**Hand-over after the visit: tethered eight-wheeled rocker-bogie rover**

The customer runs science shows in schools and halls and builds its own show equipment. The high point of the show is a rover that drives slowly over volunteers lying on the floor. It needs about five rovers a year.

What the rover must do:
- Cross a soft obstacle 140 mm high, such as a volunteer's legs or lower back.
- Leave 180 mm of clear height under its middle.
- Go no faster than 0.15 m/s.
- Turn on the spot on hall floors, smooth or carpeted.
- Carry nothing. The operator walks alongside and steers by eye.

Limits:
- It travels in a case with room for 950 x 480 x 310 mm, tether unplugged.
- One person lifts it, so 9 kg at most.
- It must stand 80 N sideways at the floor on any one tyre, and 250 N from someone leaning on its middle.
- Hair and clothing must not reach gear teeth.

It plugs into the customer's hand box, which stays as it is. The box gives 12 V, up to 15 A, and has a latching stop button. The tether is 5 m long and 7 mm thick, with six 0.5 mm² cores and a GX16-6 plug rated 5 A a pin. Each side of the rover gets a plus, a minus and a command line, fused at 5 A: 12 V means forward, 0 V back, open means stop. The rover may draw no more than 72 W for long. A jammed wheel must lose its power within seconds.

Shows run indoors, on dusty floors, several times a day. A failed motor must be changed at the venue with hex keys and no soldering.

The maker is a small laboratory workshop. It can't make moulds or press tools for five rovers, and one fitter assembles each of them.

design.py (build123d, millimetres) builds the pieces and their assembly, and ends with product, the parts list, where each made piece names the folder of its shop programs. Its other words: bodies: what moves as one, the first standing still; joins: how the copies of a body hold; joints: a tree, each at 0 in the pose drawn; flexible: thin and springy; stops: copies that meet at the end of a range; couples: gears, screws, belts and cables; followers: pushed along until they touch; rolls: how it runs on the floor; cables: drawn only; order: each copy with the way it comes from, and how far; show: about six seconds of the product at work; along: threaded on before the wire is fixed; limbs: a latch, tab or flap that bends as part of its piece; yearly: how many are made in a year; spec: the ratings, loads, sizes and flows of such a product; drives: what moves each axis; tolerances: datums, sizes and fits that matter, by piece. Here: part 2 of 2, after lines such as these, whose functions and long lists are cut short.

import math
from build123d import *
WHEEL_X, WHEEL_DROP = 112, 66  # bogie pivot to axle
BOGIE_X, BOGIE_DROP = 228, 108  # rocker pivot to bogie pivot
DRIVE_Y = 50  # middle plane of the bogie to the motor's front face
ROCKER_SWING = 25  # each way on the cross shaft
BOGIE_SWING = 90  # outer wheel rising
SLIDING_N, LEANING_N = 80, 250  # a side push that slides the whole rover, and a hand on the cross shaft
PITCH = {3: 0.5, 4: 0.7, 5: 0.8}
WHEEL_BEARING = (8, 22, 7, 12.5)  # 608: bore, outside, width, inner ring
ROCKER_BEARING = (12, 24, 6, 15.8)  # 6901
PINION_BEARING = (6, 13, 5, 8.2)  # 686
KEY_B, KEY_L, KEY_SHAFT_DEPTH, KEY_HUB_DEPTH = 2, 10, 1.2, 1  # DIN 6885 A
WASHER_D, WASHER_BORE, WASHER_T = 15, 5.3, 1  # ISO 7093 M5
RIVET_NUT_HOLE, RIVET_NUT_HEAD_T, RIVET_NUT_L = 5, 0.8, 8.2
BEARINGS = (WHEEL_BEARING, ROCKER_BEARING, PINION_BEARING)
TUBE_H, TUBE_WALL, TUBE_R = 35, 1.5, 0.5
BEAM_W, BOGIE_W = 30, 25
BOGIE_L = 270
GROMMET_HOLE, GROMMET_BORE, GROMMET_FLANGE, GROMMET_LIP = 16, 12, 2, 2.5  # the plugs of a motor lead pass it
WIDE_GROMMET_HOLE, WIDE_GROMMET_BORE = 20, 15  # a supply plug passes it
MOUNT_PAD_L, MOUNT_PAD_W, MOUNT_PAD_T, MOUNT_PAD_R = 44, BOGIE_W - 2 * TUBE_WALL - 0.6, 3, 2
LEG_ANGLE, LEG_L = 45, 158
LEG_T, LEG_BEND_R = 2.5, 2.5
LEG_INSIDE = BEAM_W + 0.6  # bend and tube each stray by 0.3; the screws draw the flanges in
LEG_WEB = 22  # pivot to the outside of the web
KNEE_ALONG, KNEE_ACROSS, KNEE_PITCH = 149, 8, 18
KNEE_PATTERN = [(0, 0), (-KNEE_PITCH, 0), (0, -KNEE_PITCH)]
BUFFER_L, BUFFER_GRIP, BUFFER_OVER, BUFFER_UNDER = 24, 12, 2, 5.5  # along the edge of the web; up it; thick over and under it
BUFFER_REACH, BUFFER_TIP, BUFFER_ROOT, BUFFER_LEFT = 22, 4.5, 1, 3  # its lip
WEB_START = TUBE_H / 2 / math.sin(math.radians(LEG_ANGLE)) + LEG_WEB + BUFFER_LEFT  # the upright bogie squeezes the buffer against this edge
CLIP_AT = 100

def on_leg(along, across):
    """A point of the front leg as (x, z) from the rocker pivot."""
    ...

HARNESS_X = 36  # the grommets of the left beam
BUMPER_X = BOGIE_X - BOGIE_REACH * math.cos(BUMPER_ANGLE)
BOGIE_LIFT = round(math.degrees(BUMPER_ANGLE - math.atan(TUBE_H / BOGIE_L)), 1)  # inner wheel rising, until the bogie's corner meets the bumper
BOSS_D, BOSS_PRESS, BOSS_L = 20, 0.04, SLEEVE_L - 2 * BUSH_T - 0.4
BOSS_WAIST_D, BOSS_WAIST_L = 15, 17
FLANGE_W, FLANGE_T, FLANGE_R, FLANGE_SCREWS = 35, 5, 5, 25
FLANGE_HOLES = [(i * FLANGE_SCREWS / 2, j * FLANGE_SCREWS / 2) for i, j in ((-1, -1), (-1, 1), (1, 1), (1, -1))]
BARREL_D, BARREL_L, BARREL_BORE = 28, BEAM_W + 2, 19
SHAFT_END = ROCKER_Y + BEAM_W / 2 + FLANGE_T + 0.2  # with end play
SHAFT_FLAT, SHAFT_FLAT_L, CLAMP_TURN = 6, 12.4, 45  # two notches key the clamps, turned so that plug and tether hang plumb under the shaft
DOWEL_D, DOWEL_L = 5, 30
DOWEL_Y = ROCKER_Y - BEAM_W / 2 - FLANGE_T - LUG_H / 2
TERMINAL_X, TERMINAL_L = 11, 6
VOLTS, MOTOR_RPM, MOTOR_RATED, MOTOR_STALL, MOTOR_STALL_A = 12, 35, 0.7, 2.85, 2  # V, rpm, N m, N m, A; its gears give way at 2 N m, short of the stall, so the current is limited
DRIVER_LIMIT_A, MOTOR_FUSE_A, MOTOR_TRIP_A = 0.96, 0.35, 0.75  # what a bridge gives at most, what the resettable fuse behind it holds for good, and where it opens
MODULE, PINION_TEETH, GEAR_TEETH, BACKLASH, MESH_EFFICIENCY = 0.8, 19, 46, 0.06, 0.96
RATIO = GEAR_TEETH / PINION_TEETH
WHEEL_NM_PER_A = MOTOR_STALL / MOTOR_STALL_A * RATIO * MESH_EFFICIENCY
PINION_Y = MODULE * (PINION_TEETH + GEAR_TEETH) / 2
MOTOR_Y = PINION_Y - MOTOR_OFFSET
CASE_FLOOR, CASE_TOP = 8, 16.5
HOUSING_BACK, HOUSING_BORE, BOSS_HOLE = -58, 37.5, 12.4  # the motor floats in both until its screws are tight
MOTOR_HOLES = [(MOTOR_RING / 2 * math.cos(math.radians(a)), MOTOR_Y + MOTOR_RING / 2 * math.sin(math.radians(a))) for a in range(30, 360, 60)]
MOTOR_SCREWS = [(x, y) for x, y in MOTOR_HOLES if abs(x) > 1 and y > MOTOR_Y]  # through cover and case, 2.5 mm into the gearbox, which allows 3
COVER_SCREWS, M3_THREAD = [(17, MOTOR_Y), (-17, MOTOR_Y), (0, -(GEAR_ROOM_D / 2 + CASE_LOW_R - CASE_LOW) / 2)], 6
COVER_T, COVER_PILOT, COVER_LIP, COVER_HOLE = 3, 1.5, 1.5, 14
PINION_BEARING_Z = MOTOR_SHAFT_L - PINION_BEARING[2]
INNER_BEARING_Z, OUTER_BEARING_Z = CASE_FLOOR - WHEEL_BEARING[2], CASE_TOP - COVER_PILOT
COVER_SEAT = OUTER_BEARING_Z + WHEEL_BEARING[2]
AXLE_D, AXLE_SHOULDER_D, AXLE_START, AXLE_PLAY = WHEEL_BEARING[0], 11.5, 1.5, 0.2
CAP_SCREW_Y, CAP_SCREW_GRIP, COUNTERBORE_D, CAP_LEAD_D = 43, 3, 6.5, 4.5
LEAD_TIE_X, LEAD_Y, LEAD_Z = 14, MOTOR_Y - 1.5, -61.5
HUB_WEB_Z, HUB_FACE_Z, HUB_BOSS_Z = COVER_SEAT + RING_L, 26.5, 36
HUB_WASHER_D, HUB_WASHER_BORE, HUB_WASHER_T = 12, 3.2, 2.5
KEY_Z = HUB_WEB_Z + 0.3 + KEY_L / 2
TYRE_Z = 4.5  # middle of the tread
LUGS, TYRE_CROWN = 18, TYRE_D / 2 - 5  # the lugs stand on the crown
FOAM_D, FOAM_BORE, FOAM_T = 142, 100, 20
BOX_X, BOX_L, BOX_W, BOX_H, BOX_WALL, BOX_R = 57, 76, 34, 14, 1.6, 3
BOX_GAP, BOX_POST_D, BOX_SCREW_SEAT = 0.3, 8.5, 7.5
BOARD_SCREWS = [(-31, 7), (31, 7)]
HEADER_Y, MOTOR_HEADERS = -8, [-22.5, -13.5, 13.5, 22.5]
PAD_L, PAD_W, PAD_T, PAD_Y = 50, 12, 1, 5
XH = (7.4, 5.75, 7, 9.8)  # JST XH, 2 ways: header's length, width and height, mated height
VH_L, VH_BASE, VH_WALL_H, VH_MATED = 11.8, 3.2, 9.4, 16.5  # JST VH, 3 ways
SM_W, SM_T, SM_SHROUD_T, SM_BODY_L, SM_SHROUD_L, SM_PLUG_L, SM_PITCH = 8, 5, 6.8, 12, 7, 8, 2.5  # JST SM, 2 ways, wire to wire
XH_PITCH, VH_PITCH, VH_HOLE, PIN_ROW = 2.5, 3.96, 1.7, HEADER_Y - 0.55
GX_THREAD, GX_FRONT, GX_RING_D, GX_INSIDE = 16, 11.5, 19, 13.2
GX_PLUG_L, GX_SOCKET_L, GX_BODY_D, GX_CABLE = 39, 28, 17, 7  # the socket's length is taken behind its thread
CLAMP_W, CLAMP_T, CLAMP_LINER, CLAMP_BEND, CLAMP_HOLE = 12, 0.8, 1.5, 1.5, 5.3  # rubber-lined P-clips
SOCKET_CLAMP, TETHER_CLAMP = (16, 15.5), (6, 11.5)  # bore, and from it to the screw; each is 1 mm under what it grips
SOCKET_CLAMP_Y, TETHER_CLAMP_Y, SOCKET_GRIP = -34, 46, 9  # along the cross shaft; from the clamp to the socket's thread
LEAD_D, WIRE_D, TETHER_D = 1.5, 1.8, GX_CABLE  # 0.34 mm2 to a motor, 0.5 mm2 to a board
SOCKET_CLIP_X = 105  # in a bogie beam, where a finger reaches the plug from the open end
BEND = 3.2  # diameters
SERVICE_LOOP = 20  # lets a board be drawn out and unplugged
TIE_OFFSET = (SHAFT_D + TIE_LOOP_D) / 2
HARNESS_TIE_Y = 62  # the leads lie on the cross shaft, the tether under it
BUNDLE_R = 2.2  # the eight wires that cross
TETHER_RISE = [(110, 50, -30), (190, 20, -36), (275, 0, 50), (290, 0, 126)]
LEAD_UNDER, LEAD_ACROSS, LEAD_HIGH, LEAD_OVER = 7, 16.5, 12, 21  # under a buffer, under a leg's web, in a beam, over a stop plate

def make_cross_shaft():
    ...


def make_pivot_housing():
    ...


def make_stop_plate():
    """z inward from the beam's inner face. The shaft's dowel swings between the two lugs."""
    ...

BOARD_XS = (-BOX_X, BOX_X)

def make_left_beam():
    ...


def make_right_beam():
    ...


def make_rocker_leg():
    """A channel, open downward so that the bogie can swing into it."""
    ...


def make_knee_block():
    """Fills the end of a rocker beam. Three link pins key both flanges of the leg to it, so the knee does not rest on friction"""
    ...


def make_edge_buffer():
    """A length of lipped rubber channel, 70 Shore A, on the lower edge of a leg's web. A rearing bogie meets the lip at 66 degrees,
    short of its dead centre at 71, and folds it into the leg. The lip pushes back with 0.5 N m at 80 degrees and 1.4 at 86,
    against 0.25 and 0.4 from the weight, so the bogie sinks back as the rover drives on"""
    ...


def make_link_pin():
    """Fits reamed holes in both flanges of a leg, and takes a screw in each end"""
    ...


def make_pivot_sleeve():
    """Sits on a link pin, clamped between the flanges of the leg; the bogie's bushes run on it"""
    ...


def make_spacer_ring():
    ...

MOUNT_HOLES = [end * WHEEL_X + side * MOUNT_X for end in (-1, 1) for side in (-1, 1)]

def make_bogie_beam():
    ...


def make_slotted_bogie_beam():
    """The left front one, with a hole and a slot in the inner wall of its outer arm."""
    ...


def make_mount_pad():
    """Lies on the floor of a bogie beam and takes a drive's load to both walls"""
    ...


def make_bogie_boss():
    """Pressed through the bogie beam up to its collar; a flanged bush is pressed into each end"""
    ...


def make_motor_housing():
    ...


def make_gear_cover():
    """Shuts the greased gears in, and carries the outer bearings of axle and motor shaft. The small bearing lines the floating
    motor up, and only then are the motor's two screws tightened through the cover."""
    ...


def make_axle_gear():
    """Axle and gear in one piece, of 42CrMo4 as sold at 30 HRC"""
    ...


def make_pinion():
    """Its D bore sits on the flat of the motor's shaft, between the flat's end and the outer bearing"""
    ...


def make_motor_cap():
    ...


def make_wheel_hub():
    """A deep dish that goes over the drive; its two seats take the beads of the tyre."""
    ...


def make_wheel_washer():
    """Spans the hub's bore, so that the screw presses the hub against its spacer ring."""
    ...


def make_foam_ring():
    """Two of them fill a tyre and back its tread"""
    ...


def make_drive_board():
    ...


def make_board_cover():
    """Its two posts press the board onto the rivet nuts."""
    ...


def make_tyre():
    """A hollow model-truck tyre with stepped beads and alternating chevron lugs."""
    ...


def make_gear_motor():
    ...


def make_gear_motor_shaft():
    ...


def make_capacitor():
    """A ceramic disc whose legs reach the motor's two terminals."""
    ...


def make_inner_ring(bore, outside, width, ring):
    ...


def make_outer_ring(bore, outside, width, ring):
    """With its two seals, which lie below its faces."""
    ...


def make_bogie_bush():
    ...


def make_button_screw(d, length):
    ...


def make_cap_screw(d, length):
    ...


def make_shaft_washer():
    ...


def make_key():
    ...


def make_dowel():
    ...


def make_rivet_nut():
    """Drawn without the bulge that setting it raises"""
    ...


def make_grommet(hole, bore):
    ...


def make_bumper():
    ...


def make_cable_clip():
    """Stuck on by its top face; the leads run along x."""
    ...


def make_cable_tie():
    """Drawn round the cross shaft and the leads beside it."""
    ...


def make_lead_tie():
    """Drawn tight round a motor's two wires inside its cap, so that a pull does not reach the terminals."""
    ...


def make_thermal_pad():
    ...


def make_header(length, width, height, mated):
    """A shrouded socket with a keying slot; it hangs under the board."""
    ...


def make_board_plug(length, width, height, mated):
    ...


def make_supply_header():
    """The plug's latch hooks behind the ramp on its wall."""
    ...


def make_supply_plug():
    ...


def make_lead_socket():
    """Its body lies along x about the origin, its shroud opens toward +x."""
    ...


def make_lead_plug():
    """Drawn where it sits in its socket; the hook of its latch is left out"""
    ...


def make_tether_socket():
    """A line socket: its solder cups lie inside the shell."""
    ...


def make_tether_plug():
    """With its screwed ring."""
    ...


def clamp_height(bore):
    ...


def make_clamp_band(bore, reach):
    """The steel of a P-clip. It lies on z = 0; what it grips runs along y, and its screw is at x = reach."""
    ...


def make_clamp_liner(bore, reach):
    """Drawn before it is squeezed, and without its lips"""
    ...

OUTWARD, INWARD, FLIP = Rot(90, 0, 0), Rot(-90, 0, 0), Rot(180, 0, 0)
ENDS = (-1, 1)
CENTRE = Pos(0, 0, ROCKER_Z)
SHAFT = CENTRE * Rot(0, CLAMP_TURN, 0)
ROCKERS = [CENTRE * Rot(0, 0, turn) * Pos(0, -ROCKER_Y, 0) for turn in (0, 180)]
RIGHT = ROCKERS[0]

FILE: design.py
OUTER_FACES = [r * Pos(0, -BEAM_W / 2, 0) * OUTWARD for r in ROCKERS]
INNER_FACES = [r * Pos(0, BEAM_W / 2, 0) * INWARD for r in ROCKERS]
BOGIES = [r * Pos(end * BOGIE_X, 0, -BOGIE_DROP) for r in ROCKERS for end in ENDS]
LEGS = [r * Rot(0, 0, turn) * Pos(-BOGIE_X, 0, -BOGIE_DROP) * Rot(0, -LEG_ANGLE, 0) for r in ROCKERS for turn in (0, 180)]
PIVOTS = [b * OUTWARD for b in BOGIES]
KNEES = [leg * Pos(KNEE_ALONG, 0, KNEE_ACROSS) * OUTWARD for leg in LEGS]
DRIVES = [b * Pos(end * WHEEL_X, -DRIVE_Y, -WHEEL_DROP) * OUTWARD for b in BOGIES for end in ENDS]
MOTORS = [d * Pos(0, PINION_Y) for d in DRIVES]
WHEELS = [d * Rot(0, 0, 360 / GEAR_TEETH * (((GEAR_TEETH + 3 * PINION_TEETH) / 4 - 0.5) % 1)) for d in DRIVES]  # turned into mesh
LEAD_CLIPS = [b * Pos(end * SOCKET_CLIP_X, BOGIE_W / 2 - TUBE_WALL, 0) * INWARD * Rot(0, 0, 90 - 90 * end) for b in BOGIES for end in ENDS]
LEAD_SOCKETS = [clip * Pos(1, 0, -1 - SM_T / 2) for clip in LEAD_CLIPS]
BOXES = [OUTER_FACES[0] * Pos(x, 0) for x in BOARD_XS]
BOARDS = [box * Pos(0, 0, RIVET_NUT_HEAD_T) for box in BOXES]
MOTOR_PLUGS = [b * Pos(x, HEADER_Y) for b in BOARDS for x in MOTOR_HEADERS]
SUPPLY_PLUGS = [b * Pos(0, PIN_ROW) for b in BOARDS]
CLAMP_SEATS = [SHAFT * Pos(0, y, -SHAFT_FLAT) * Rot(0, 180, 0) for y in (SOCKET_CLAMP_Y, TETHER_CLAMP_Y)]
CLAMPS = [seat * Pos(-reach, 0) for seat, (bore, reach) in zip(CLAMP_SEATS, (SOCKET_CLAMP, TETHER_CLAMP))]
SOCKET = CLAMPS[0] * Pos(0, SOCKET_GRIP, clamp_height(SOCKET_CLAMP[0])) * INWARD
TIES = [CENTRE * Pos(0, end * HARNESS_TIE_Y, 0) * OUTWARD for end in ENDS]
BOTH_WAYS = (Location(), FLIP)

if __name__ == "__main__":
    pivot_housing, stop_plate, leg, buffer = make_pivot_housing(), make_stop_plate(), make_rocker_leg(), make_edge_buffer()
    knee_block, pin, ring, bogie_beam, boss, mount_pad = make_knee_block(), make_link_pin(), make_spacer_ring(), make_bogie_beam(), make_bogie_boss(), make_mount_pad()
    sleeve, bush = make_pivot_sleeve(), make_bogie_bush()
    housing, gear_cover, axle, pinion, cap, hub = make_motor_housing(), make_gear_cover(), make_axle_gear(), make_pinion(), make_motor_cap(), make_wheel_hub()
    board, board_cover, pad = make_drive_board(), make_board_cover(), make_thermal_pad()
    tyre, foam, motor, motor_shaft, capacitor = make_tyre(), make_foam_ring(), make_gear_motor(), make_gear_motor_shaft(), make_capacitor()
    inner = {size: make_inner_ring(*size) for size in BEARINGS}
    outer = {size: make_outer_ring(*size) for size in inner}
    m3x8, m3x22, m5x10 = make_button_screw(3, 8), make_button_screw(3, 22), make_button_screw(5, 10)
    m3x16, m3x40, m4x10 = make_cap_screw(3, 16), make_cap_screw(3, 40), make_cap_screw(4, 10)
    wheel_washer, shaft_washer, key, dowel, rivet_nut = make_wheel_washer(), make_shaft_washer(), make_key(), make_dowel(), make_rivet_nut()
    grommet, wide_grommet = make_grommet(GROMMET_HOLE, GROMMET_BORE), make_grommet(WIDE_GROMMET_HOLE, WIDE_GROMMET_BORE)
    bumper, clip, tie, lead_tie = make_bumper(), make_cable_clip(), make_cable_tie(), make_lead_tie()
    motor_header, motor_plug, supply_header, supply_plug = make_header(*XH), make_board_plug(*XH), make_supply_header(), make_supply_plug()
    lead_socket, lead_plug = make_lead_socket(), make_lead_plug()
    rocker_bearings = [f * Pos(0, 0, z) for f in OUTER_FACES for z in (-BARREL_L, FLANGE_T - ROCKER_BEARING[2])]
    wheel_bearings = [d * Pos(0, 0, z) for d in DRIVES for z in (INNER_BEARING_Z, OUTER_BEARING_Z)]
    shaft_ends = [CENTRE * way * Pos(0, 0, SHAFT_END) for way in (OUTWARD, INWARD)]

    assembly = Compound(children=[
        SHAFT * OUTWARD * make_cross_shaft(),  # Cross shaft-1
        *[CENTRE * Pos(-DOWEL_L / 2, end * DOWEL_Y, 0) * Rot(0, 90, 0) * dowel for end in ENDS],  # Stop dowel
        *[end * shaft_washer for end in shaft_ends],  # Shaft washer
        *[end * Pos(0, 0, WASHER_T) * m5x10 for end in shaft_ends],  # Shaft screw, thread lock
        *[place * tie for place in TIES],  # Cable tie
        ROCKERS[0] * make_right_beam(),  # Right rocker beam-1
        ROCKERS[1] * make_left_beam(),  # Left rocker beam-1
        *[face * pivot_housing for face in OUTER_FACES],  # Pivot housing
        *[face * stop_plate for face in INNER_FACES],  # Stop plate
        *[face * Pos(x, y, FLANGE_T) * m3x40 for face in OUTER_FACES for x, y in FLANGE_HOLES],  # Flange screw, thread lock
        *[place * outer[ROCKER_BEARING] for place in rocker_bearings],  # Rocker bearing outer ring
        *[place * inner[ROCKER_BEARING] for place in rocker_bearings],  # Rocker bearing inner ring
        *[INNER_FACES[0] * Pos(x, 0) * wide_grommet for x in BOARD_XS],  # Wide grommet
        *[INNER_FACES[1] * Pos(end * HARNESS_X, 0) * grommet for end in ENDS],  # Beam grommet
        *[r * Pos(end * BUMPER_X, 0, -TUBE_H / 2) * bumper for r in ROCKERS for end in ENDS],  # Bumper
        *[place * leg for place in LEGS],  # Rocker leg
        *[place * Pos(WEB_START, 0, LEG_WEB) * OUTWARD * buffer for place in LEGS],  # Edge buffer
        *[place * Pos(CLIP_AT, 0, LEG_WEB - LEG_T) * clip for place in LEGS],  # Cable clip
        *[place * knee_block for place in KNEES],  # Knee block
        *[place * Pos(x, y) * way * Pos(0, 0, LEG_INSIDE / 2 + LEG_T) * m5x10 for place in KNEES for way in BOTH_WAYS for x, y in KNEE_PATTERN],  # Knee screw, thread lock
        *[place * pin for place in PIVOTS + [knee * Pos(x, y) for knee in KNEES for x, y in KNEE_PATTERN]],  # Link pin
        *[place * way * Pos(0, 0, LEG_INSIDE / 2 + LEG_T) * m5x10 for place in PIVOTS for way in BOTH_WAYS],  # Pin screw, thread lock
        *[place * sleeve for place in PIVOTS],  # Pivot sleeve
        *[BOGIES[k] * bogie_beam for k in (0, 1, 3)],  # Bogie beam
        BOGIES[2] * make_slotted_bogie_beam(),  # Slotted bogie beam-1
        *[place * boss for place in PIVOTS],  # Bogie boss
        *[place * way * Pos(0, 0, BOSS_L / 2) * bush for place in PIVOTS for way in BOTH_WAYS],  # Bogie bush
        *[b * Pos(0, 0, TUBE_H / 2) * grommet for b in BOGIES],  # Bogie grommet
        *[place * clip for place in LEAD_CLIPS],  # Cable clip
        *[place * lead_socket for place in LEAD_SOCKETS],  # Lead socket
        *[place * lead_plug for place in LEAD_SOCKETS],  # Lead plug
        *[b * Pos(end * WHEEL_X, 0, TUBE_WALL - TUBE_H / 2) * mount_pad for b in BOGIES for end in ENDS],  # Mount pad
        *[b * Pos(x, 0, TUBE_WALL + MOUNT_PAD_T - TUBE_H / 2) * m4x10 for b in BOGIES for x in MOUNT_HOLES],  # Mount screw, thread lock
        *[d * housing for d in DRIVES],  # Motor housing
        *[m * motor for m in MOTORS],  # Gear motor
        *[m * motor_shaft for m in MOTORS],  # Gear motor shaft
        *[d * Pos(x, y, CASE_TOP + COVER_T) * m3x22 for d in DRIVES for x, y in MOTOR_SCREWS],  # Motor screw, thread lock
        *[d * Pos(0, MOTOR_Y, LEAD_Z) * capacitor for d in DRIVES],  # Suppression capacitor
        *[d * Pos(ENDS[k % 2] * LEAD_TIE_X, LEAD_Y, LEAD_Z - 0.5) * Plane((0, 0, 0), x_dir=(0, 0, -1), z_dir=(0, -1, 0)).location * lead_tie for k, d in enumerate(DRIVES)],  # Lead tie
        *[d * cap for d in DRIVES],  # Motor cap
        *[d * Pos(0, CAP_SCREW_Y, HOUSING_BACK - CAP_SCREW_GRIP) * FLIP * m3x8 for d in DRIVES],  # Cap screw, thread lock
        *[m * pinion for m in MOTORS],  # Pinion
        *[m * Pos(0, 0, PINION_BEARING_Z) * outer[PINION_BEARING] for m in MOTORS],  # Pinion bearing outer ring
        *[m * Pos(0, 0, PINION_BEARING_Z) * inner[PINION_BEARING] for m in MOTORS],  # Pinion bearing inner ring
        *[place * outer[WHEEL_BEARING] for place in wheel_bearings],  # Wheel bearing outer ring
        *[place * inner[WHEEL_BEARING] for place in wheel_bearings],  # Wheel bearing inner ring
        *[w * axle for w in WHEELS],  # Axle gear
        *[d * gear_cover for d in DRIVES],  # Gear cover
        *[d * Pos(x, y, CASE_TOP + COVER_T) * m3x8 for d in DRIVES for x, y in COVER_SCREWS],  # Cover screw, thread lock
        *[w * Pos(0, 0, COVER_SEAT) * ring for w in WHEELS],  # Spacer ring
        *[w * Pos(AXLE_D / 2 - KEY_SHAFT_DEPTH, 0, KEY_Z) * Rot(0, 90, 0) * key for w in WHEELS],  # Hub key
        *[w * hub for w in WHEELS],  # Wheel hub
        *[w * tyre for w in WHEELS],  # Tyre
        *[w * Pos(0, 0, z) * foam for w in WHEELS for z in (TYRE_Z - FOAM_T, TYRE_Z)],  # Foam ring
        *[w * Pos(0, 0, HUB_BOSS_Z) * wheel_washer for w in WHEELS],  # Wheel washer
        *[w * Pos(0, 0, HUB_BOSS_Z + HUB_WASHER_T) * m3x8 for w in WHEELS],  # Wheel screw, thread lock
        *[box * Pos(x, y) * rivet_nut for box in BOXES for x, y in BOARD_SCREWS],  # Rivet nut
        *[box * Pos(0, PAD_Y) * pad for box in BOXES],  # Thermal pad
        *[place * board for place in BOARDS],  # Drive board
        *[place * motor_header for place in MOTOR_PLUGS],  # Motor header
        *[place * motor_plug for place in MOTOR_PLUGS],  # Motor plug
        *[place * supply_header for place in SUPPLY_PLUGS],  # Supply header
        *[place * supply_plug for place in SUPPLY_PLUGS],  # Supply plug
        *[box * board_cover for box in BOXES],  # Board cover
        *[box * Pos(x, y, BOX_SCREW_SEAT) * m3x16 for box in BOXES for x, y in BOARD_SCREWS],  # Board screw, thread lock
        SOCKET * make_tether_socket(),  # Tether socket-1
        SOCKET * Pos(0, 0, 1) * make_tether_plug(),  # Tether plug-1
        CLAMPS[0] * make_clamp_band(*SOCKET_CLAMP),  # Socket clamp band-1
        CLAMPS[0] * make_clamp_liner(*SOCKET_CLAMP),  # Socket clamp liner-1
        CLAMPS[1] * make_clamp_band(*TETHER_CLAMP),  # Tether clamp band-1
        CLAMPS[1] * make_clamp_liner(*TETHER_CLAMP),  # Tether clamp liner-1
        *[seat * Pos(0, 0, 2 * CLAMP_T + 0.05) * m5x10 for seat in CLAMP_SEATS],  # Clamp screw, thread lock
    ])


# ---- Bodies, joints and order
SIDES = ["right", "left"]
BOGIE_NAMES = ["right rear", "right front", "left front", "left rear"]
WHEEL_NAMES = [f"{bogie} {which}" for bogie, pair in zip(BOGIE_NAMES, [("outer", "inner"), ("inner", "outer")] * 2) for which in pair]
Y_AXIS = [0, 1, 0]


def copies(name, k, count=1, after=0):
    """The copies of a piece that belong to the k-th rocker, bogie or drive."""
    return [f"{name}-{after + k * count + i + 1}" for i in range(count)]


def one(name, k):
    return copies(name, k)[0]


def at(place, x=0, y=0, z=0):
    return [round(v, 3) for v in (place * Pos(x, y, z)).position]


def way(place, x=0, y=0, z=0):
    return [round(v, 4) for v in (place * Pos(x, y, z)).position - place.position]


def put(names, direction=None, travel=0):
    step = {"put": [names] if isinstance(names, str) else names}
    return step | {"from": direction, "travel": travel} if direction else step


def bearing(kind, k):
    return [one(f"{kind} bearing outer ring", k), one(f"{kind} bearing inner ring", k)]


BEAMS = ["Right rocker beam-1", "Left rocker beam-1"]
BOGIE_BEAMS = ["Bogie beam-1", "Bogie beam-2", "Slotted bogie beam-1", "Bogie beam-3"]
BEAM_GROMMETS = [copies("Wide grommet", 0, 2), copies("Beam grommet", 0, 2)]
ELECTRICS = [c for name, count in [("Rivet nut", 4), ("Thermal pad", 2), ("Drive board", 2), ("Motor header", 8), ("Motor plug", 8), ("Supply header", 2), ("Supply plug", 2), ("Board cover", 2),
                                   ("Board screw, thread lock", 4)] for c in copies(name, 0, count)]
bodies = {"cross shaft": ["Cross shaft-1"]}
joints, stops, limbs, followers, joins, couples, drives, order = [], [], [], [], [], [], [], []
PASSIVE = {"holds_by": "load", "lifted": True}

for k, side in enumerate(SIDES):
    name = f"{side} rocker"
    bodies[name] = [BEAMS[k], *BEAM_GROMMETS[k], *copies("Link pin", k, 6, after=4), *(ELECTRICS if side == "right" else [])]
    for piece, count in [("Pivot housing", 1), ("Stop plate", 1), ("Flange screw, thread lock", 4), ("Rocker bearing outer ring", 2), ("Bumper", 2), ("Rocker leg", 2), ("Edge buffer", 2),
                         ("Cable clip", 2), ("Knee block", 2), ("Knee screw, thread lock", 12), ("Link pin", 2), ("Pin screw, thread lock", 4), ("Pivot sleeve", 2)]:
        bodies[name] += copies(piece, k, count)
    joints.append({"name": name, "type": "hinge", "on": "cross shaft", "moves": name, "at": at(ROCKERS[k]), "axis": Y_AXIS, "range": [-ROCKER_SWING, ROCKER_SWING], **PASSIVE})
    stops += [{"joint": name, "at": end * ROCKER_SWING, "between": [one("Stop plate", k), one("Stop dowel", k)]} for end in ENDS]
    joins += [[one("Stop dowel", k), "Cross shaft-1", "press"], *[[c, BEAMS[k], "snap"] for c in BEAM_GROMMETS[k]]]
    joins += [[c, one("Pivot housing", k), "press"] for c in copies("Rocker bearing outer ring", k, 2)]
    joins += [[c, BEAMS[k], "glue"] for c in copies("Bumper", k, 2) + copies("Knee block", k, 2)]

for k, bogie in enumerate(BOGIE_NAMES):
    name, sign = f"{bogie} bogie", 1 if "rear" in bogie else -1
    beam, clips = BOGIE_BEAMS[k], copies("Cable clip", k, 2, after=4)
    bodies[name] = [beam, *clips]
    for piece, count in [("Bogie boss", 1), ("Bogie bush", 2), ("Bogie grommet", 1), ("Lead socket", 2), ("Lead plug", 2), ("Mount pad", 2), ("Mount screw, thread lock", 4), ("Motor housing", 2), ("Gear motor", 2),
                         ("Motor screw, thread lock", 4), ("Suppression capacitor", 2), ("Lead tie", 2), ("Motor cap", 2), ("Cap screw, thread lock", 2), ("Wheel bearing outer ring", 4), ("Pinion bearing outer ring", 2),
                         ("Gear cover", 2), ("Cover screw, thread lock", 6)]:
        bodies[name] += copies(piece, k, count)
    joints.append({"name": name, "type": "hinge", "on": f"{SIDES[k // 2]} rocker", "moves": name, "at": at(BOGIES[k]), "axis": Y_AXIS, "range": sorted([sign * BOGIE_SWING, -sign * BOGIE_LIFT]), **PASSIVE})
    stops += [{"joint": name, "at": angle, "between": [beam, one(piece, k)]} for angle, piece in ((sign * BOGIE_SWING, "Edge buffer"), (-sign * BOGIE_LIFT, "Bumper"))]
    root = WEB_START - BUFFER_ROOT
    limbs.append({"name": f"{bogie} buffer lip", "of": one("Edge buffer", k), "box": [[-BUFFER_REACH - 1, -BUFFER_GRIP, -BUFFER_L], [-BUFFER_ROOT, BUFFER_GRIP, BUFFER_L]],
                  "at": at(LEGS[k], root, 0, LEG_WEB + BUFFER_OVER), "axis": way(LEGS[k], y=-1), "range": [0, BOGIE_SWING - LEG_ANGLE]})
    followers.append({"joint": f"{bogie} buffer lip", "between": [one("Edge buffer", k), beam], "toward": -1})
    joins += [[one("Bogie boss", k), beam, "press"], [one("Edge buffer", k), one("Rocker leg", k), "glue"], [one("Cable clip", k), one("Rocker leg", k), "glue"]]
    joins += [[c, one("Bogie boss", k), "press"] for c in copies("Bogie bush", k, 2)]
    joins += [[one("Bogie grommet", k), beam, "snap"], *[[c, beam, "glue"] for c in clips]]
    for clip_name, socket, plug in zip(clips, copies("Lead socket", k, 2), copies("Lead plug", k, 2)):
        joins += [[clip_name, socket, "clamp"], [plug, socket, "press"]]

for k, wheel in enumerate(WHEEL_NAMES):
    name, rotor, bogie = f"{wheel} wheel", f"{wheel} pinion", f"{BOGIE_NAMES[k // 2]} bogie"
    bodies[name] = [one(piece, k) for piece in ("Axle gear", "Hub key", "Wheel hub", "Tyre", "Wheel washer", "Wheel screw, thread lock")] + copies("Foam ring", k, 2) + copies("Wheel bearing inner ring", k, 2) + copies("Spacer ring", k)
    bodies[rotor] = [one(piece, k) for piece in ("Gear motor shaft", "Pinion", "Pinion bearing inner ring")]
    joints += [{"name": moves, "type": "hinge", "on": bogie, "moves": moves, "at": at(place), "axis": Y_AXIS} for moves, place in ((name, DRIVES[k]), (rotor, MOTORS[k]))]
    couples.append({"follows": rotor, "drive": name, "ratio": -RATIO, "between": [one("Pinion", k), one("Axle gear", k)]})
    drives.append({"joint": name, "by": [one("Gear motor", k), one("Gear motor shaft", k)], "rated": round(MOTOR_FUSE_A * WHEEL_NM_PER_A, 2),
                   "peak": round(DRIVER_LIMIT_A * WHEEL_NM_PER_A, 1), "speed": round(6 * MOTOR_RPM / RATIO)})  # the speed without load
    joins += [[c, one(seat, k), "press"] for c, seat in zip(copies("Wheel bearing outer ring", k, 2), ("Motor housing", "Gear cover"))]
    joins += [[one("Pinion bearing outer ring", k), one("Gear cover", k), "press"], [one("Tyre", k), one("Wheel hub", k), "glue"], [one("Suppression capacitor", k), one("Gear motor", k), "solder"]]

for k in range(2):
    joins += [[c, BEAMS[0], "crimp"] for c in copies("Rivet nut", k, 2)]
    joins += [[one("Thermal pad", k), BEAMS[0], "glue"], [one("Supply header", k), one("Drive board", k), "solder"], [one("Supply plug", k), one("Supply header", k), "snap"]]
    for header, plug in zip(copies("Motor header", k, 4), copies("Motor plug", k, 4)):
        joins += [[header, one("Drive board", k), "solder"], [plug, header, "press"]]
joins += [["Socket clamp liner-1", "Tether socket-1", "clamp"], *[[c, "Cross shaft-1", "tie"] for c in copies("Cable tie", 0, 2)]]

# The order has no steps for grease, epoxy, reaming and wires
#   The gears are greased before their cover goes on. The knee holes are reamed through leg, beam and block together.
#   All leads are made up on the bench with their plugs, which pass every grommet and window. A motor's pigtail is soldered before its cap
#   goes on. A bogie's leads are laid in its leg, and go into the open end of the rocker beam before the leg closes it.
for k, d in enumerate(DRIVES):
    out, back = way(d, z=1), way(d, z=-1)
    order += [
        {"group": f"gear cover {k + 1}", "steps": [put(one("Gear cover", k)), put(bearing("Wheel", 2 * k + 1), back, 10), put(bearing("Pinion", k), back, 8)]},
        {"group": f"drive {k + 1}", "steps": [
            put(one("Motor housing", k)), put(bearing("Wheel", 2 * k), out, 18), put([one("Gear motor", k), one("Gear motor shaft", k)], back, 82),
            put(one("Pinion", k), out, 16), put(one("Axle gear", k), out, 24), put(f"@gear cover {k + 1}", out, 24), put(copies("Cover screw, thread lock", k, 3), out, 14),
            put(copies("Motor screw, thread lock", k, 2), out, 28), put(one("Spacer ring", k), out, 16), put(one("Hub key", k), way(WHEELS[k], x=1), 5),
            put(one("Suppression capacitor", k), back, 6), {"put": [one("Lead tie", k)], "in_place": "tied"}, put(one("Motor cap", k), back, 12), put(one("Cap screw, thread lock", k), back, 16)]},
        {"group": f"wheel {k + 1}", "steps": [put(one("Tyre", k)), *[put(c, back, 60) for c in copies("Foam ring", k, 2)[::-1]], put(one("Wheel hub", k), back, 66)]}]

for k, b in enumerate(BOGIES):
    out, back = way(b, y=-1), way(b, y=1)
    bushes = copies("Bogie bush", k, 2)
    order.append({"group": f"bogie {k + 1}", "steps": [
        put(BOGIE_BEAMS[k]), put(one("Bogie boss", k), out, 30), put(bushes[0], out, 9), put(bushes[1], back, 9), put(one("Pivot sleeve", k), out, 32), put(one("Bogie grommet", k), [0, 0, 1], 6),
        *[{"put": [c], "path": [way(b, y=-1), way(b, x=40 * end)]} for c, end in zip(copies("Cable clip", k, 2, after=4), ENDS)],
        *[put(c, way(b, x=end), 40) for c, end in zip(copies("Lead socket", k, 2), ENDS)],
        *[put(c, way(b, x=end), 48) for c, end in zip(copies("Mount pad", k, 2), ENDS)],
        *[put(f"@drive {2 * k + i + 1}", [0, 0, -1], 10) for i in range(2)], put(copies("Mount screw, thread lock", k, 4), [0, 0, 1], 46),
        *[put(c, way(b, x=end), 26) for c, end in zip(copies("Lead plug", k, 2), ENDS)]]})

for k, leg_place in enumerate(LEGS):
    out, back = way(BOGIES[k], y=-1), way(BOGIES[k], y=1)
    order.append({"group": f"leg {k + 1}", "steps": [
        put(one("Rocker leg", k)), put(one("Edge buffer", k), way(leg_place, x=-1), 14), put(one("Cable clip", k), way(leg_place, z=-1), 40), put(f"@bogie {k + 1}", [0, 0, -1], 50),
        put(one("Link pin", k), out, 38), *[put(c, direction, 14) for c, direction in zip(copies("Pin screw, thread lock", k, 2), (out, back))]]})

for k in range(2):
    back = way(BOARDS[k], z=-1)
    order.append({"group": f"board {k + 1}", "steps": [
        put(one("Drive board", k)), put(copies("Motor header", k, 4) + copies("Supply header", k), back, 6), put(copies("Motor plug", k, 4) + copies("Supply plug", k), back, 14)]})

for k, r in enumerate(ROCKERS):
    out, back = way(r, y=-1), way(r, y=1)
    steps = [put(BEAMS[k])]
    if SIDES[k] == "right":
        steps.append(put(copies("Rivet nut", 0, 4), out, 10))
    steps += [put(BEAM_GROMMETS[k], back, 8), put(one("Pivot housing", k), out, 34), put(bearing("Rocker", 2 * k), back, 8), put(bearing("Rocker", 2 * k + 1), out, 8),
              put(one("Stop plate", k), back, 6), put(copies("Flange screw, thread lock", k, 4), out, 42), put(copies("Bumper", k, 2), [0, 0, -1], 5)]
    steps += [put(c, way(r, x=end), 48) for c, end in zip(copies("Knee block", k, 2), ENDS)]
    steps += [put(f"@leg {2 * k + i + 1}", way(LEGS[2 * k + i], z=1), 42) for i in range(2)]
    steps.append(put(copies("Link pin", k, 6, after=4), out, 38))
    for n, direction in enumerate((out, back)):
        knees = copies("Knee screw, thread lock", 4 * k + n, 3) + copies("Knee screw, thread lock", 4 * k + 3 - n, 3)
        steps.append(put(knees, direction, 14))
    order.append({"group": f"{SIDES[k]} side", "steps": steps})

order += [put("Cross shaft-1"), put(copies("Stop dowel", 0, 2), [1, 0, 0], 26)]
for k, r in enumerate(ROCKERS):
    out = way(r, y=-1)
    order += [put(f"@{SIDES[k]} side", out, 50), put(one("Shaft washer", k), out, 5), put(one("Shaft screw, thread lock", k), out, 12)]
out = way(RIGHT, y=-1)
order += [put(copies("Thermal pad", 0, 2), out, 5), put("@board 1", out, 20), put("@board 2", out, 20), put(copies("Board cover", 0, 2), out, 16), put(copies("Board screw, thread lock", 0, 4), out, 25)]
for k, d in enumerate(DRIVES):
    out = way(d, z=1)
    order += [put(f"@wheel {k + 1}", out, 66), put(one("Wheel washer", k), out, 5), put(one("Wheel screw, thread lock", k), out, 10)]
below = way(SHAFT, z=-1)
order += [{"group": "inlet", "steps": [put("Tether socket-1"), put(["Socket clamp band-1", "Socket clamp liner-1"], Y_AXIS, 30)]}, put("@inlet", below, 12), put("Tether plug-1", Y_AXIS, 14),
          put(["Tether clamp band-1", "Tether clamp liner-1"], below, 6), put(copies("Clamp screw, thread lock", 0, 2), below, 14), {"put": copies("Cable tie", 0, 2), "in_place": "tied"}]

# ---- Cables


def run(body, place, corners, radius=BEND * LEAD_D):
    """Straights between corners, and a bend at each. Between two runs the cable hangs slack."""
    corners = [Vector(c) for c in corners]
    ways = [(b - a).normalized() for a, b in zip(corners, corners[1:])]
    points = [(corners[0], ways[0])]
    for corner, before, after in zip(corners[1:], ways, ways[1:]):
        reach = radius * math.tan(math.radians(before.get_angle(after)) / 2)
        points += [(corner - before * reach, before), (corner + after * reach, after)] if reach > 0.05 else []
    points.append((corners[-1], ways[-1]))
    return [[body, at(place, *p), way(place, *w)] for p, w in points]


def plug_end(mated):
    return mated - BEAM_W / 2 - RIVET_NUT_HEAD_T


SOCKET_Y = BOGIE_W / 2 - TUBE_WALL - 1 - SM_T / 2
OUTSIDE = BEAM_W / 2 + GROMMET_FLANGE + BEND * LEAD_D  # where a wire has left a beam's grommet and can turn


def pigtail(k, end, pole):
    """From a motor terminal of the k-th bogie out of the cap, and round the open end of the beam into the lead plug."""
    near = pole * end
    x, y, z = end * WHEEL_X, 0.5 - DRIVE_Y - LEAD_Z, LEAD_Y - WHEEL_DROP + near * (LEAD_D + 0.1) / 2
    outside, pin = end * (BOGIE_L / 2 + 4 - near), -near * SM_PITCH / 2
    corners = [(x + end * (TERMINAL_X + 0.25), y, z)]
    if near < 0:  # the far terminal's wire passes under the rear bearing
        corners = [(x - end * (TERMINAL_X - 0.25), y, z + 1.5), (x - end * 3, y, z - 5.5), (x + end * 3, y, z - 5.5), (x + end * TERMINAL_X, y, z)]
    corners += [(outside, y, z), (outside, SOCKET_Y, pin), (end * (SOCKET_CLIP_X + 1 + SM_BODY_L / 2 + SM_SHROUD_L + SM_PLUG_L), SOCKET_Y, pin)]
    return run(f"{BOGIE_NAMES[k]} bogie", BOGIES[k], corners)


def in_bogie(k, end, near):
    """From a lead socket along the beam, over the boss and up through the grommet."""
    pin, high = -near * SM_PITCH / 2, BOSS_WAIST_D / 2 + 2
    corners = [(end * (SOCKET_CLIP_X + 1 - SM_BODY_L / 2), SOCKET_Y, pin), (end * 45, SOCKET_Y, pin), (end * 18, near, high), (end, near, high), (end, near, TUBE_H / 2)]
    return run(f"{BOGIE_NAMES[k]} bogie", BOGIES[k], corners)


def in_rocker(foot, lane):
    """Up a leg from behind its buffer, through its clip, and over the knee block into the beam."""
    knee = (LEAD_HIGH + BOGIE_DROP) / math.sin(math.radians(LEG_ANGLE)) - LEAD_ACROSS
    path = [(CLIP_AT - 32, LEAD_UNDER), (CLIP_AT - 22, LEAD_UNDER), (CLIP_AT - 10, LEAD_ACROSS), (knee, LEAD_ACROSS)]
    return [(foot * x, lane, z) for x, z in (on_leg(*point) for point in path)]

def motor_lead(k, end, pole):
    """One wire from a lead socket of the k-th bogie. The right ones go to the rear board, the left ones cross to the front board.
    None passes a rocker's pivot inside the beam."""
    side, foot, motor, near = k // 2, ENDS[k % 2], 2 * (k % 2) + ENDS.index(end), pole * end
    lane = (LEAD_D + 0.1) * (end + near / 2)
    corners = in_rocker(foot, lane)
    x = BOARD_XS[side] + MOTOR_HEADERS[motor] - ENDS[side] * pole * XH_PITCH / 2
    into_plug = [(x, 4, HEADER_Y), (x, plug_end(XH[3]), HEADER_Y)]
    if SIDES[side] == "right":
        if foot < 0:
            corners += [(x + SERVICE_LOOP, lane, LEAD_HIGH), (x + SERVICE_LOOP, lane, 2), (x, 4, 2)]
        else:  # out of the front grommet, over the stop plate, and in at the rear one
            gx, gz, over = BOX_X - lane, 5, OUTSIDE + 3 + lane
            corners += [(gx + 24, lane, LEAD_HIGH), (gx + 12, lane, gz), (gx, lane, gz), (gx, over, gz), (FLANGE_W, over, LEAD_OVER), (-FLANGE_W, over, LEAD_OVER), (-gx, over, gz), (-gx, 4, gz)]
        return in_bogie(k, end, near) + run("right rocker", RIGHT, corners + into_plug)
    gx = foot * (HARNESS_X - lane)
    corners += [(gx + foot * 24, lane, LEAD_HIGH), (gx + foot * 10, lane, 0), (gx, lane, 0), (gx, OUTSIDE, 0), (gx, OUTSIDE + 1, 5)]
    place = math.pi / 4 * (2 * motor + ENDS.index(pole))
    dx, dz = BUNDLE_R * math.cos(place), BUNDLE_R * math.sin(place)
    half = [(HARNESS_TIE_Y + 10 - dz, TIE_OFFSET + 5), (HARNESS_TIE_Y + 8 - dz, TIE_OFFSET), (HARNESS_TIE_Y - 10, TIE_OFFSET), (HARNESS_TIE_Y / 3, TIE_OFFSET + 5)]
    crossing = [(dx, way_over * y, z + dz) for way_over in (1, -1) for y, z in half[::way_over]]
    gx, clear = BOX_X + dx, OUTSIDE + 8 - dz
    inside = [(gx, clear + 1, dz + 5), (gx, clear, dz), (gx, 4, dz)] + into_plug
    return in_bogie(k, end, near) + run("left rocker", ROCKERS[1], corners) + run("cross shaft", CENTRE, crossing) + run("right rocker", RIGHT, inside)


def supply_wire(board, pin):
    """From a solder cup of the tether socket out of its cable clamp, through a grommet, to a board's supply plug."""
    turn = math.pi / 3 * (3 * board - pin)
    dx, dy = (WIRE_D + 0.05) * math.cos(turn), (WIRE_D + 0.05) * math.sin(turn)
    corners = [(dx, dy, 20 - GX_SOCKET_L), (dx, dy, -GX_SOCKET_L - 4)]
    x, gx = BOARD_XS[board] + pin * VH_PITCH, BOARD_XS[board] + pin * (WIRE_D + 0.6)
    inside = [(gx, OUTSIDE + 1, -12), (gx, OUTSIDE + 1, -5), (gx, 10, -5), (x, 4, PIN_ROW), (x, plug_end(VH_MATED), PIN_ROW)]
    return run("cross shaft", SOCKET, corners) + run("right rocker", RIGHT, inside, BEND * WIRE_D)


def tether():
    """From its plug through its clamp under the cross shaft, then up toward the operator."""
    x, _, z = at(CENTRE.inverse() * CLAMPS[1], z=clamp_height(TETHER_CLAMP[0]))
    clamped = [(x, TETHER_CLAMP_Y - CLAMP_W / 2 - 2, z), (x, TETHER_CLAMP_Y + 38, z), (x + 50, TETHER_CLAMP_Y + 24, z - 8)]
    return (run("cross shaft", SOCKET, [(0, 0, GX_PLUG_L - 19), (0, 0, GX_PLUG_L + 1)]) + run("cross shaft", CENTRE, clamped, BEND * TETHER_D)
            + run("cross shaft", CENTRE, TETHER_RISE, 20 * TETHER_D))


# Supply: one rail, 12 V and 15 A, from the operator's hand box, which also has the latching stop button and for each side a 5 A fuse
#   and a spring-centred switch with 220 ohms in series. The stop button cuts the rail, and with it all eight drives.
# Tether: 5 m, six cores of 0.5 mm2, the size that the cups of a GX16-6 take. Each board has its own plus, minus and command, each on its
#   own 5 A pin, with no bridges; it draws 1.4 A at the wheels' rated torque, and 3.8 A for seconds with all four motors at their limit.
#   The tether's clamp takes any pull to the cross shaft, ahead of the plug.
# Boards: plus, minus and a command reach each through a 10 A plug and a 5 A fuse.
#   A command at 12 V drives forward, at 0 V backward; left open, it brakes by shorting the motors.
# Motors: each has its own DRV8871 bridge, limited to 0.96 A to spare its gears, and a resettable fuse that holds 0.35 A and opens at 0.75 A, so a jammed wheel
#   is cut off within seconds. A 3 A plug at the board and another at the drive part its lead; red is on the motor's plus terminal.
#   The rear board drives the four right wheels, the front board the four left ones. The two sides face opposite ways,
#   so red and white change places between the right and the left plugs.
# There are no brakes, encoders, sensors or fans.
cables = [
    *[{"d": LEAD_D, "finish": "red plastic" if pole > 0 else "white plastic", "through": wire(k, end, pole)} for wire in (pigtail, motor_lead) for k in range(len(BOGIES)) for end in ENDS for pole in ENDS],
    *[{"d": WIRE_D, "finish": f"{colour} plastic", "through": supply_wire(board, pin)} for board in range(len(BOARDS)) for pin, colour in ((-1, "red"), (0, "black"), (1, "white"))],
    {"d": TETHER_D, "finish": "light grey rubber", "through": tether()},
]

CROSSING = [(0, 0, 0, 160), (0, 0, 160, 160), (0, 95, 160, 80), (160, 160, 0, 0), (190, 0, 0, 0), (0, 0, 0, 0)]  # lift of the wheels, from the rear
STRIDE = 120


def side_pose(side, lifts):
    tilts = [math.asin((front - rear) / (2 * WHEEL_X)) for rear, front in (lifts[:2], lifts[2:])]
    rear, front = (sum(pair) / 2 + WHEEL_DROP * math.cos(tilt) for pair, tilt in zip((lifts[:2], lifts[2:]), tilts))
    pitch = math.asin((front - rear) / (2 * BOGIE_X))
    angles = {"rocker": -pitch, "rear bogie": pitch - tilts[0], "front bogie": pitch - tilts[1]}
    return {f"{side} {joint}": round(math.degrees(angle), 1) for joint, angle in angles.items()}


show = [{"move": {"roll": STRIDE * (k + 1), **side_pose("right", lifts), **side_pose("left", [0.6 * h for h in lifts])}, "seconds": 1, "steady": True} for k, lifts in enumerate(CROSSING)]

ALU, SHEET_ALU = "aluminium 6061-T6", "aluminium 5052-H32"
MOTOR_NAME = f"gear motor 37 mm, {VOLTS} V, {MOTOR_RPM} rpm, {MOTOR_RATED} N m"


def made(folder, material, finish):
    return {"folder": folder, "material": material, "finish": finish}


def bought(name, material, finish, grams, **more):
    return {"bought": name, "material": material, "finish": finish, "grams": grams, **more}


def thread(d, pitch, start, end, x=0, y=0, male=False):
    return {"male": male, "d": d, "pitch": pitch, "from": [x, y, start], "to": [x, y, end]}


product = {
    "name": "Tethered eight-wheeled rocker-bogie rover",
    "yearly": 5,
    "pieces": {
        "Cross shaft": made("cross_shaft", "aluminium 7075-T6", "aluminium"),
        "Right rocker beam": made("right_beam", ALU, "aluminium"),
        "Left rocker beam": made("left_beam", ALU, "aluminium"),
        "Pivot housing": made("pivot_housing", ALU, "aluminium"),
        "Stop plate": made("stop_plate", ALU, "aluminium"),
        "Rocker leg": made("rocker_leg", SHEET_ALU, "aluminium"),
        "Knee block": made("knee_block", ALU, "aluminium"),
        "Edge buffer": made("edge_buffer", "rubber EPDM", "grey rubber"),
        "Link pin": made("link_pin", "aluminium 7075-T6", "aluminium"),
        "Pivot sleeve": made("pivot_sleeve", "stainless steel 303", "stainless steel"),
        "Spacer ring": made("spacer_ring", "stainless steel 303", "stainless steel"),
        "Bogie beam": made("bogie_beam", ALU, "aluminium"),
        "Slotted bogie beam": made("slotted_bogie_beam", ALU, "aluminium"),
        "Bogie boss": made("bogie_boss", ALU, "aluminium"),
        "Mount pad": made("mount_pad", SHEET_ALU, "aluminium"),
        "Motor housing": made("motor_housing", ALU, "black anodised aluminium"),
        "Gear cover": made("gear_cover", ALU, "black anodised aluminium"),
        "Axle gear": made("axle_gear", "alloy steel 42CrMo4", "blackened steel"),
        "Pinion": made("pinion", "alloy steel 42CrMo4", "blackened steel"),
        "Motor cap": made("motor_cap", "PA12", "black plastic"),
        "Wheel hub": made("wheel_hub", ALU, "aluminium"),
        "Wheel washer": made("wheel_washer", "stainless steel 303", "stainless steel"),
        "Drive board": made("drive_board", "FR4", "green plastic"),
        "Board cover": made("board_cover", "PA12", "black plastic"),
        "Foam ring": made("foam_ring", "foam", "grey foam"),
        "Tyre": bought("model truck tyre 160 x 65, chevron tread, beads 86 and 104", "rubber NR", "black rubber", 150),
        "Gear motor": bought(MOTOR_NAME, "steel", "zinc steel", 163, threads=[thread(3, PITCH[3], 0, -3, x, y - PINION_Y) for x, y in MOTOR_HOLES]),
        "Gear motor shaft": bought(MOTOR_NAME, "steel", "steel", 7),
        "Suppression capacitor": bought("ceramic disc capacitor 100 nF 50 V", "ceramic", "orange plastic", 0.2),
        **{f"{kind} bearing {ring} ring": {"bought": f"BEARING {size}", "finish": finish} for kind, size in (("Wheel", 608), ("Rocker", 6901), ("Pinion", 686)) for ring, finish in (("outer", "blackened steel"), ("inner", "steel"))},
        **{name: {"bought": size, "finish": "stainless steel"} for name, size in [
            ("Motor screw, thread lock", "ISO7380 M3x22"), ("Cover screw, thread lock", "ISO7380 M3x8"), ("Pin screw, thread lock", "ISO7380 M5x10"), ("Wheel screw, thread lock", "ISO7380 M3x8"),
            ("Clamp screw, thread lock", "ISO7380 M5x10"),
            ("Shaft screw, thread lock", "ISO7380 M5x10"), ("Knee screw, thread lock", "ISO7380 M5x10"), ("Flange screw, thread lock", "ISO4762 M3x40"), ("Mount screw, thread lock", "ISO4762 M4x10")]},
        "Cap screw, thread lock": {"bought": "ISO7380 M3x8", "finish": "blackened steel"},
        "Board screw, thread lock": {"bought": "ISO4762 M3x16", "finish": "blackened steel"},
        "Stop dowel": bought("hardened dowel pin 5 m6 x 30, steel, ISO 8734", "hardened steel, 60 HRC", "ground steel", 4.62),
        "Shaft washer": bought("large or penny washer ISO7093 M5, 15 x 1, zinc steel", "mild steel", "zinc steel", 1.21),
        "Hub key": bought("parallel key DIN6885 A 2 x 2 x 10, steel C45", "steel C45", "bright steel", 0.3),
        "Rivet nut": bought("blind rivet nut M3, flat head, sheet 0.5-2, steel", "zinc steel", "zinc steel", 0.9, threads=[thread(3, PITCH[3], -4.5, -RIVET_NUT_L)]),
        "Bogie bush": bought("flanged plain bush 10 x 12 x 7, flange 18, plastic", "filled pa6 with solid lubricant", "dark grey plastic", 0.56),
        **{name: bought("rubber grommet for a 16 mm hole, 16 x 12, 1.5 mm panel", "rubber", "black rubber", 1.38, flexible=True) for name in ("Bogie grommet", "Beam grommet")},
        "Wide grommet": bought("rubber grommet for a 20 mm hole, 20 x 15, 1.5 mm panel", "rubber", "black rubber", 1.9, flexible=True),
        "Bumper": {"bought": "FOOT 10x3"},
        "Cable clip": bought("self-adhesive nylon cable clip 14 x 18", "pa66", "natural white nylon", 0.5),
        "Cable tie": bought("cable tie 3.6 x 140, nylon, 180 N", "pa66", "natural white nylon", 0.71, flexible=True),
        "Lead tie": bought("cable tie 2.5 x 100, nylon, 80 N", "pa66", "natural white nylon", 0.3, flexible=True),
        "Thermal pad": bought("silicone thermal pad 50 x 12 x 1, 3 W/mK", "silicone", "grey rubber", 1.6),
        "Motor header": bought("JST B2B-XH-A board socket, 2 ways, 3 A", "pa66", "white plastic", 0.3),
        "Motor plug": bought("JST XHP-2 plug with crimp contacts, 3 A", "pa66", "white plastic", 0.3),
        "Supply header": bought("JST B3P-VH board socket, 3 ways, 10 A", "pa66", "white plastic", 1.2),
        "Supply plug": bought("JST VHR-3N plug with crimp contacts, 10 A", "pa66", "white plastic", 1.3),
        "Lead socket": bought("JST SMR-02V-B wire socket with crimp contacts, 2 ways, 3 A", "pa66", "black plastic", 0.6),
        "Lead plug": bought("JST SMP-02V-BC latching plug with crimp contacts, 3 A", "pa66", "black plastic", 0.5),
        "Tether socket": bought("GX aviation line socket GX16-6, 6 pins, 7 mm cable, 125 V, 5 A a pin", "zinc alloy, nickel plated", "nickel", 20, threads=[thread(GX_THREAD, 1, 0, GX_FRONT, male=True)]),
        "Tether plug": bought("GX aviation plug GX16-6, 6 contacts, 7 mm cable, 200 V, 5 A", "zinc alloy, nickel plated", "nickel", 23.4, threads=[thread(GX_THREAD, 1, 3.5, GX_FRONT - 1)]),
        **{f"{name} clamp {part}": bought(f"P-clip {bore} mm, band 12 wide, rubber-lined steel, M5", material, finish, grams, **more)
           for name, (bore, reach), masses in (("Socket", SOCKET_CLAMP, (6.8, 1.7)), ("Tether", TETHER_CLAMP, (4.4, 0.7)))
           for (part, material, finish, more), grams in zip((("band", "zinc steel", "zinc steel", {}), ("liner", "rubber", "black rubber", {"flexible": True})), masses)},
    },
    "bodies": bodies,
    "joins": joins,
    "joints": joints,
    "stops": stops,
    "limbs": limbs,
    "followers": followers,
    "couples": couples,
    "drives": drives,
    "rolls": {"along": [1, 0, 0], "wheels": [[f"{wheel} wheel", one("Tyre", k)] for k, wheel in enumerate(WHEEL_NAMES)]},
    "cables": cables,
    "order": order,
    "show": show,
    "tolerances": {  # the press fit of the boss: 0.027 to 0.053 tight
        "Bogie boss": {"features": [{"at": [(BOSS_D + BOSS_PRESS) / 2, 0, end * (BOGIE_W / 2 - TUBE_WALL)], "size": "js6"} for end in ENDS]},
        **{beam: {"features": [{"at": [BOSS_D / 2, end * (BOGIE_W - TUBE_WALL) / 2, 0], "size": "JS6"} for end in ENDS]} for beam in ("Bogie beam", "Slotted bogie beam")},
        "together": [["Rocker leg", "Knee block"], *[[piece, f"{side} rocker beam"] for piece in ("Rocker leg", "Knee block") for side in ("Right", "Left")]],
    },
    "spec": {
        "grams": 8000,
        "volts": VOLTS,
        "watts": round(len(DRIVES) * VOLTS * MOTOR_TRIP_A),  # the most that the motors' fuses let through for long
        "loads": [{"on": "Tyre-2", "newtons": SLIDING_N, "way": Y_AXIS, "at": at(DRIVES[1], 0, -TYRE_CROWN, TYRE_Z)},
                  {"on": "Cross shaft-1", "newtons": LEANING_N, "way": [0, 0, -1], "at": at(CENTRE)}],
    },
}
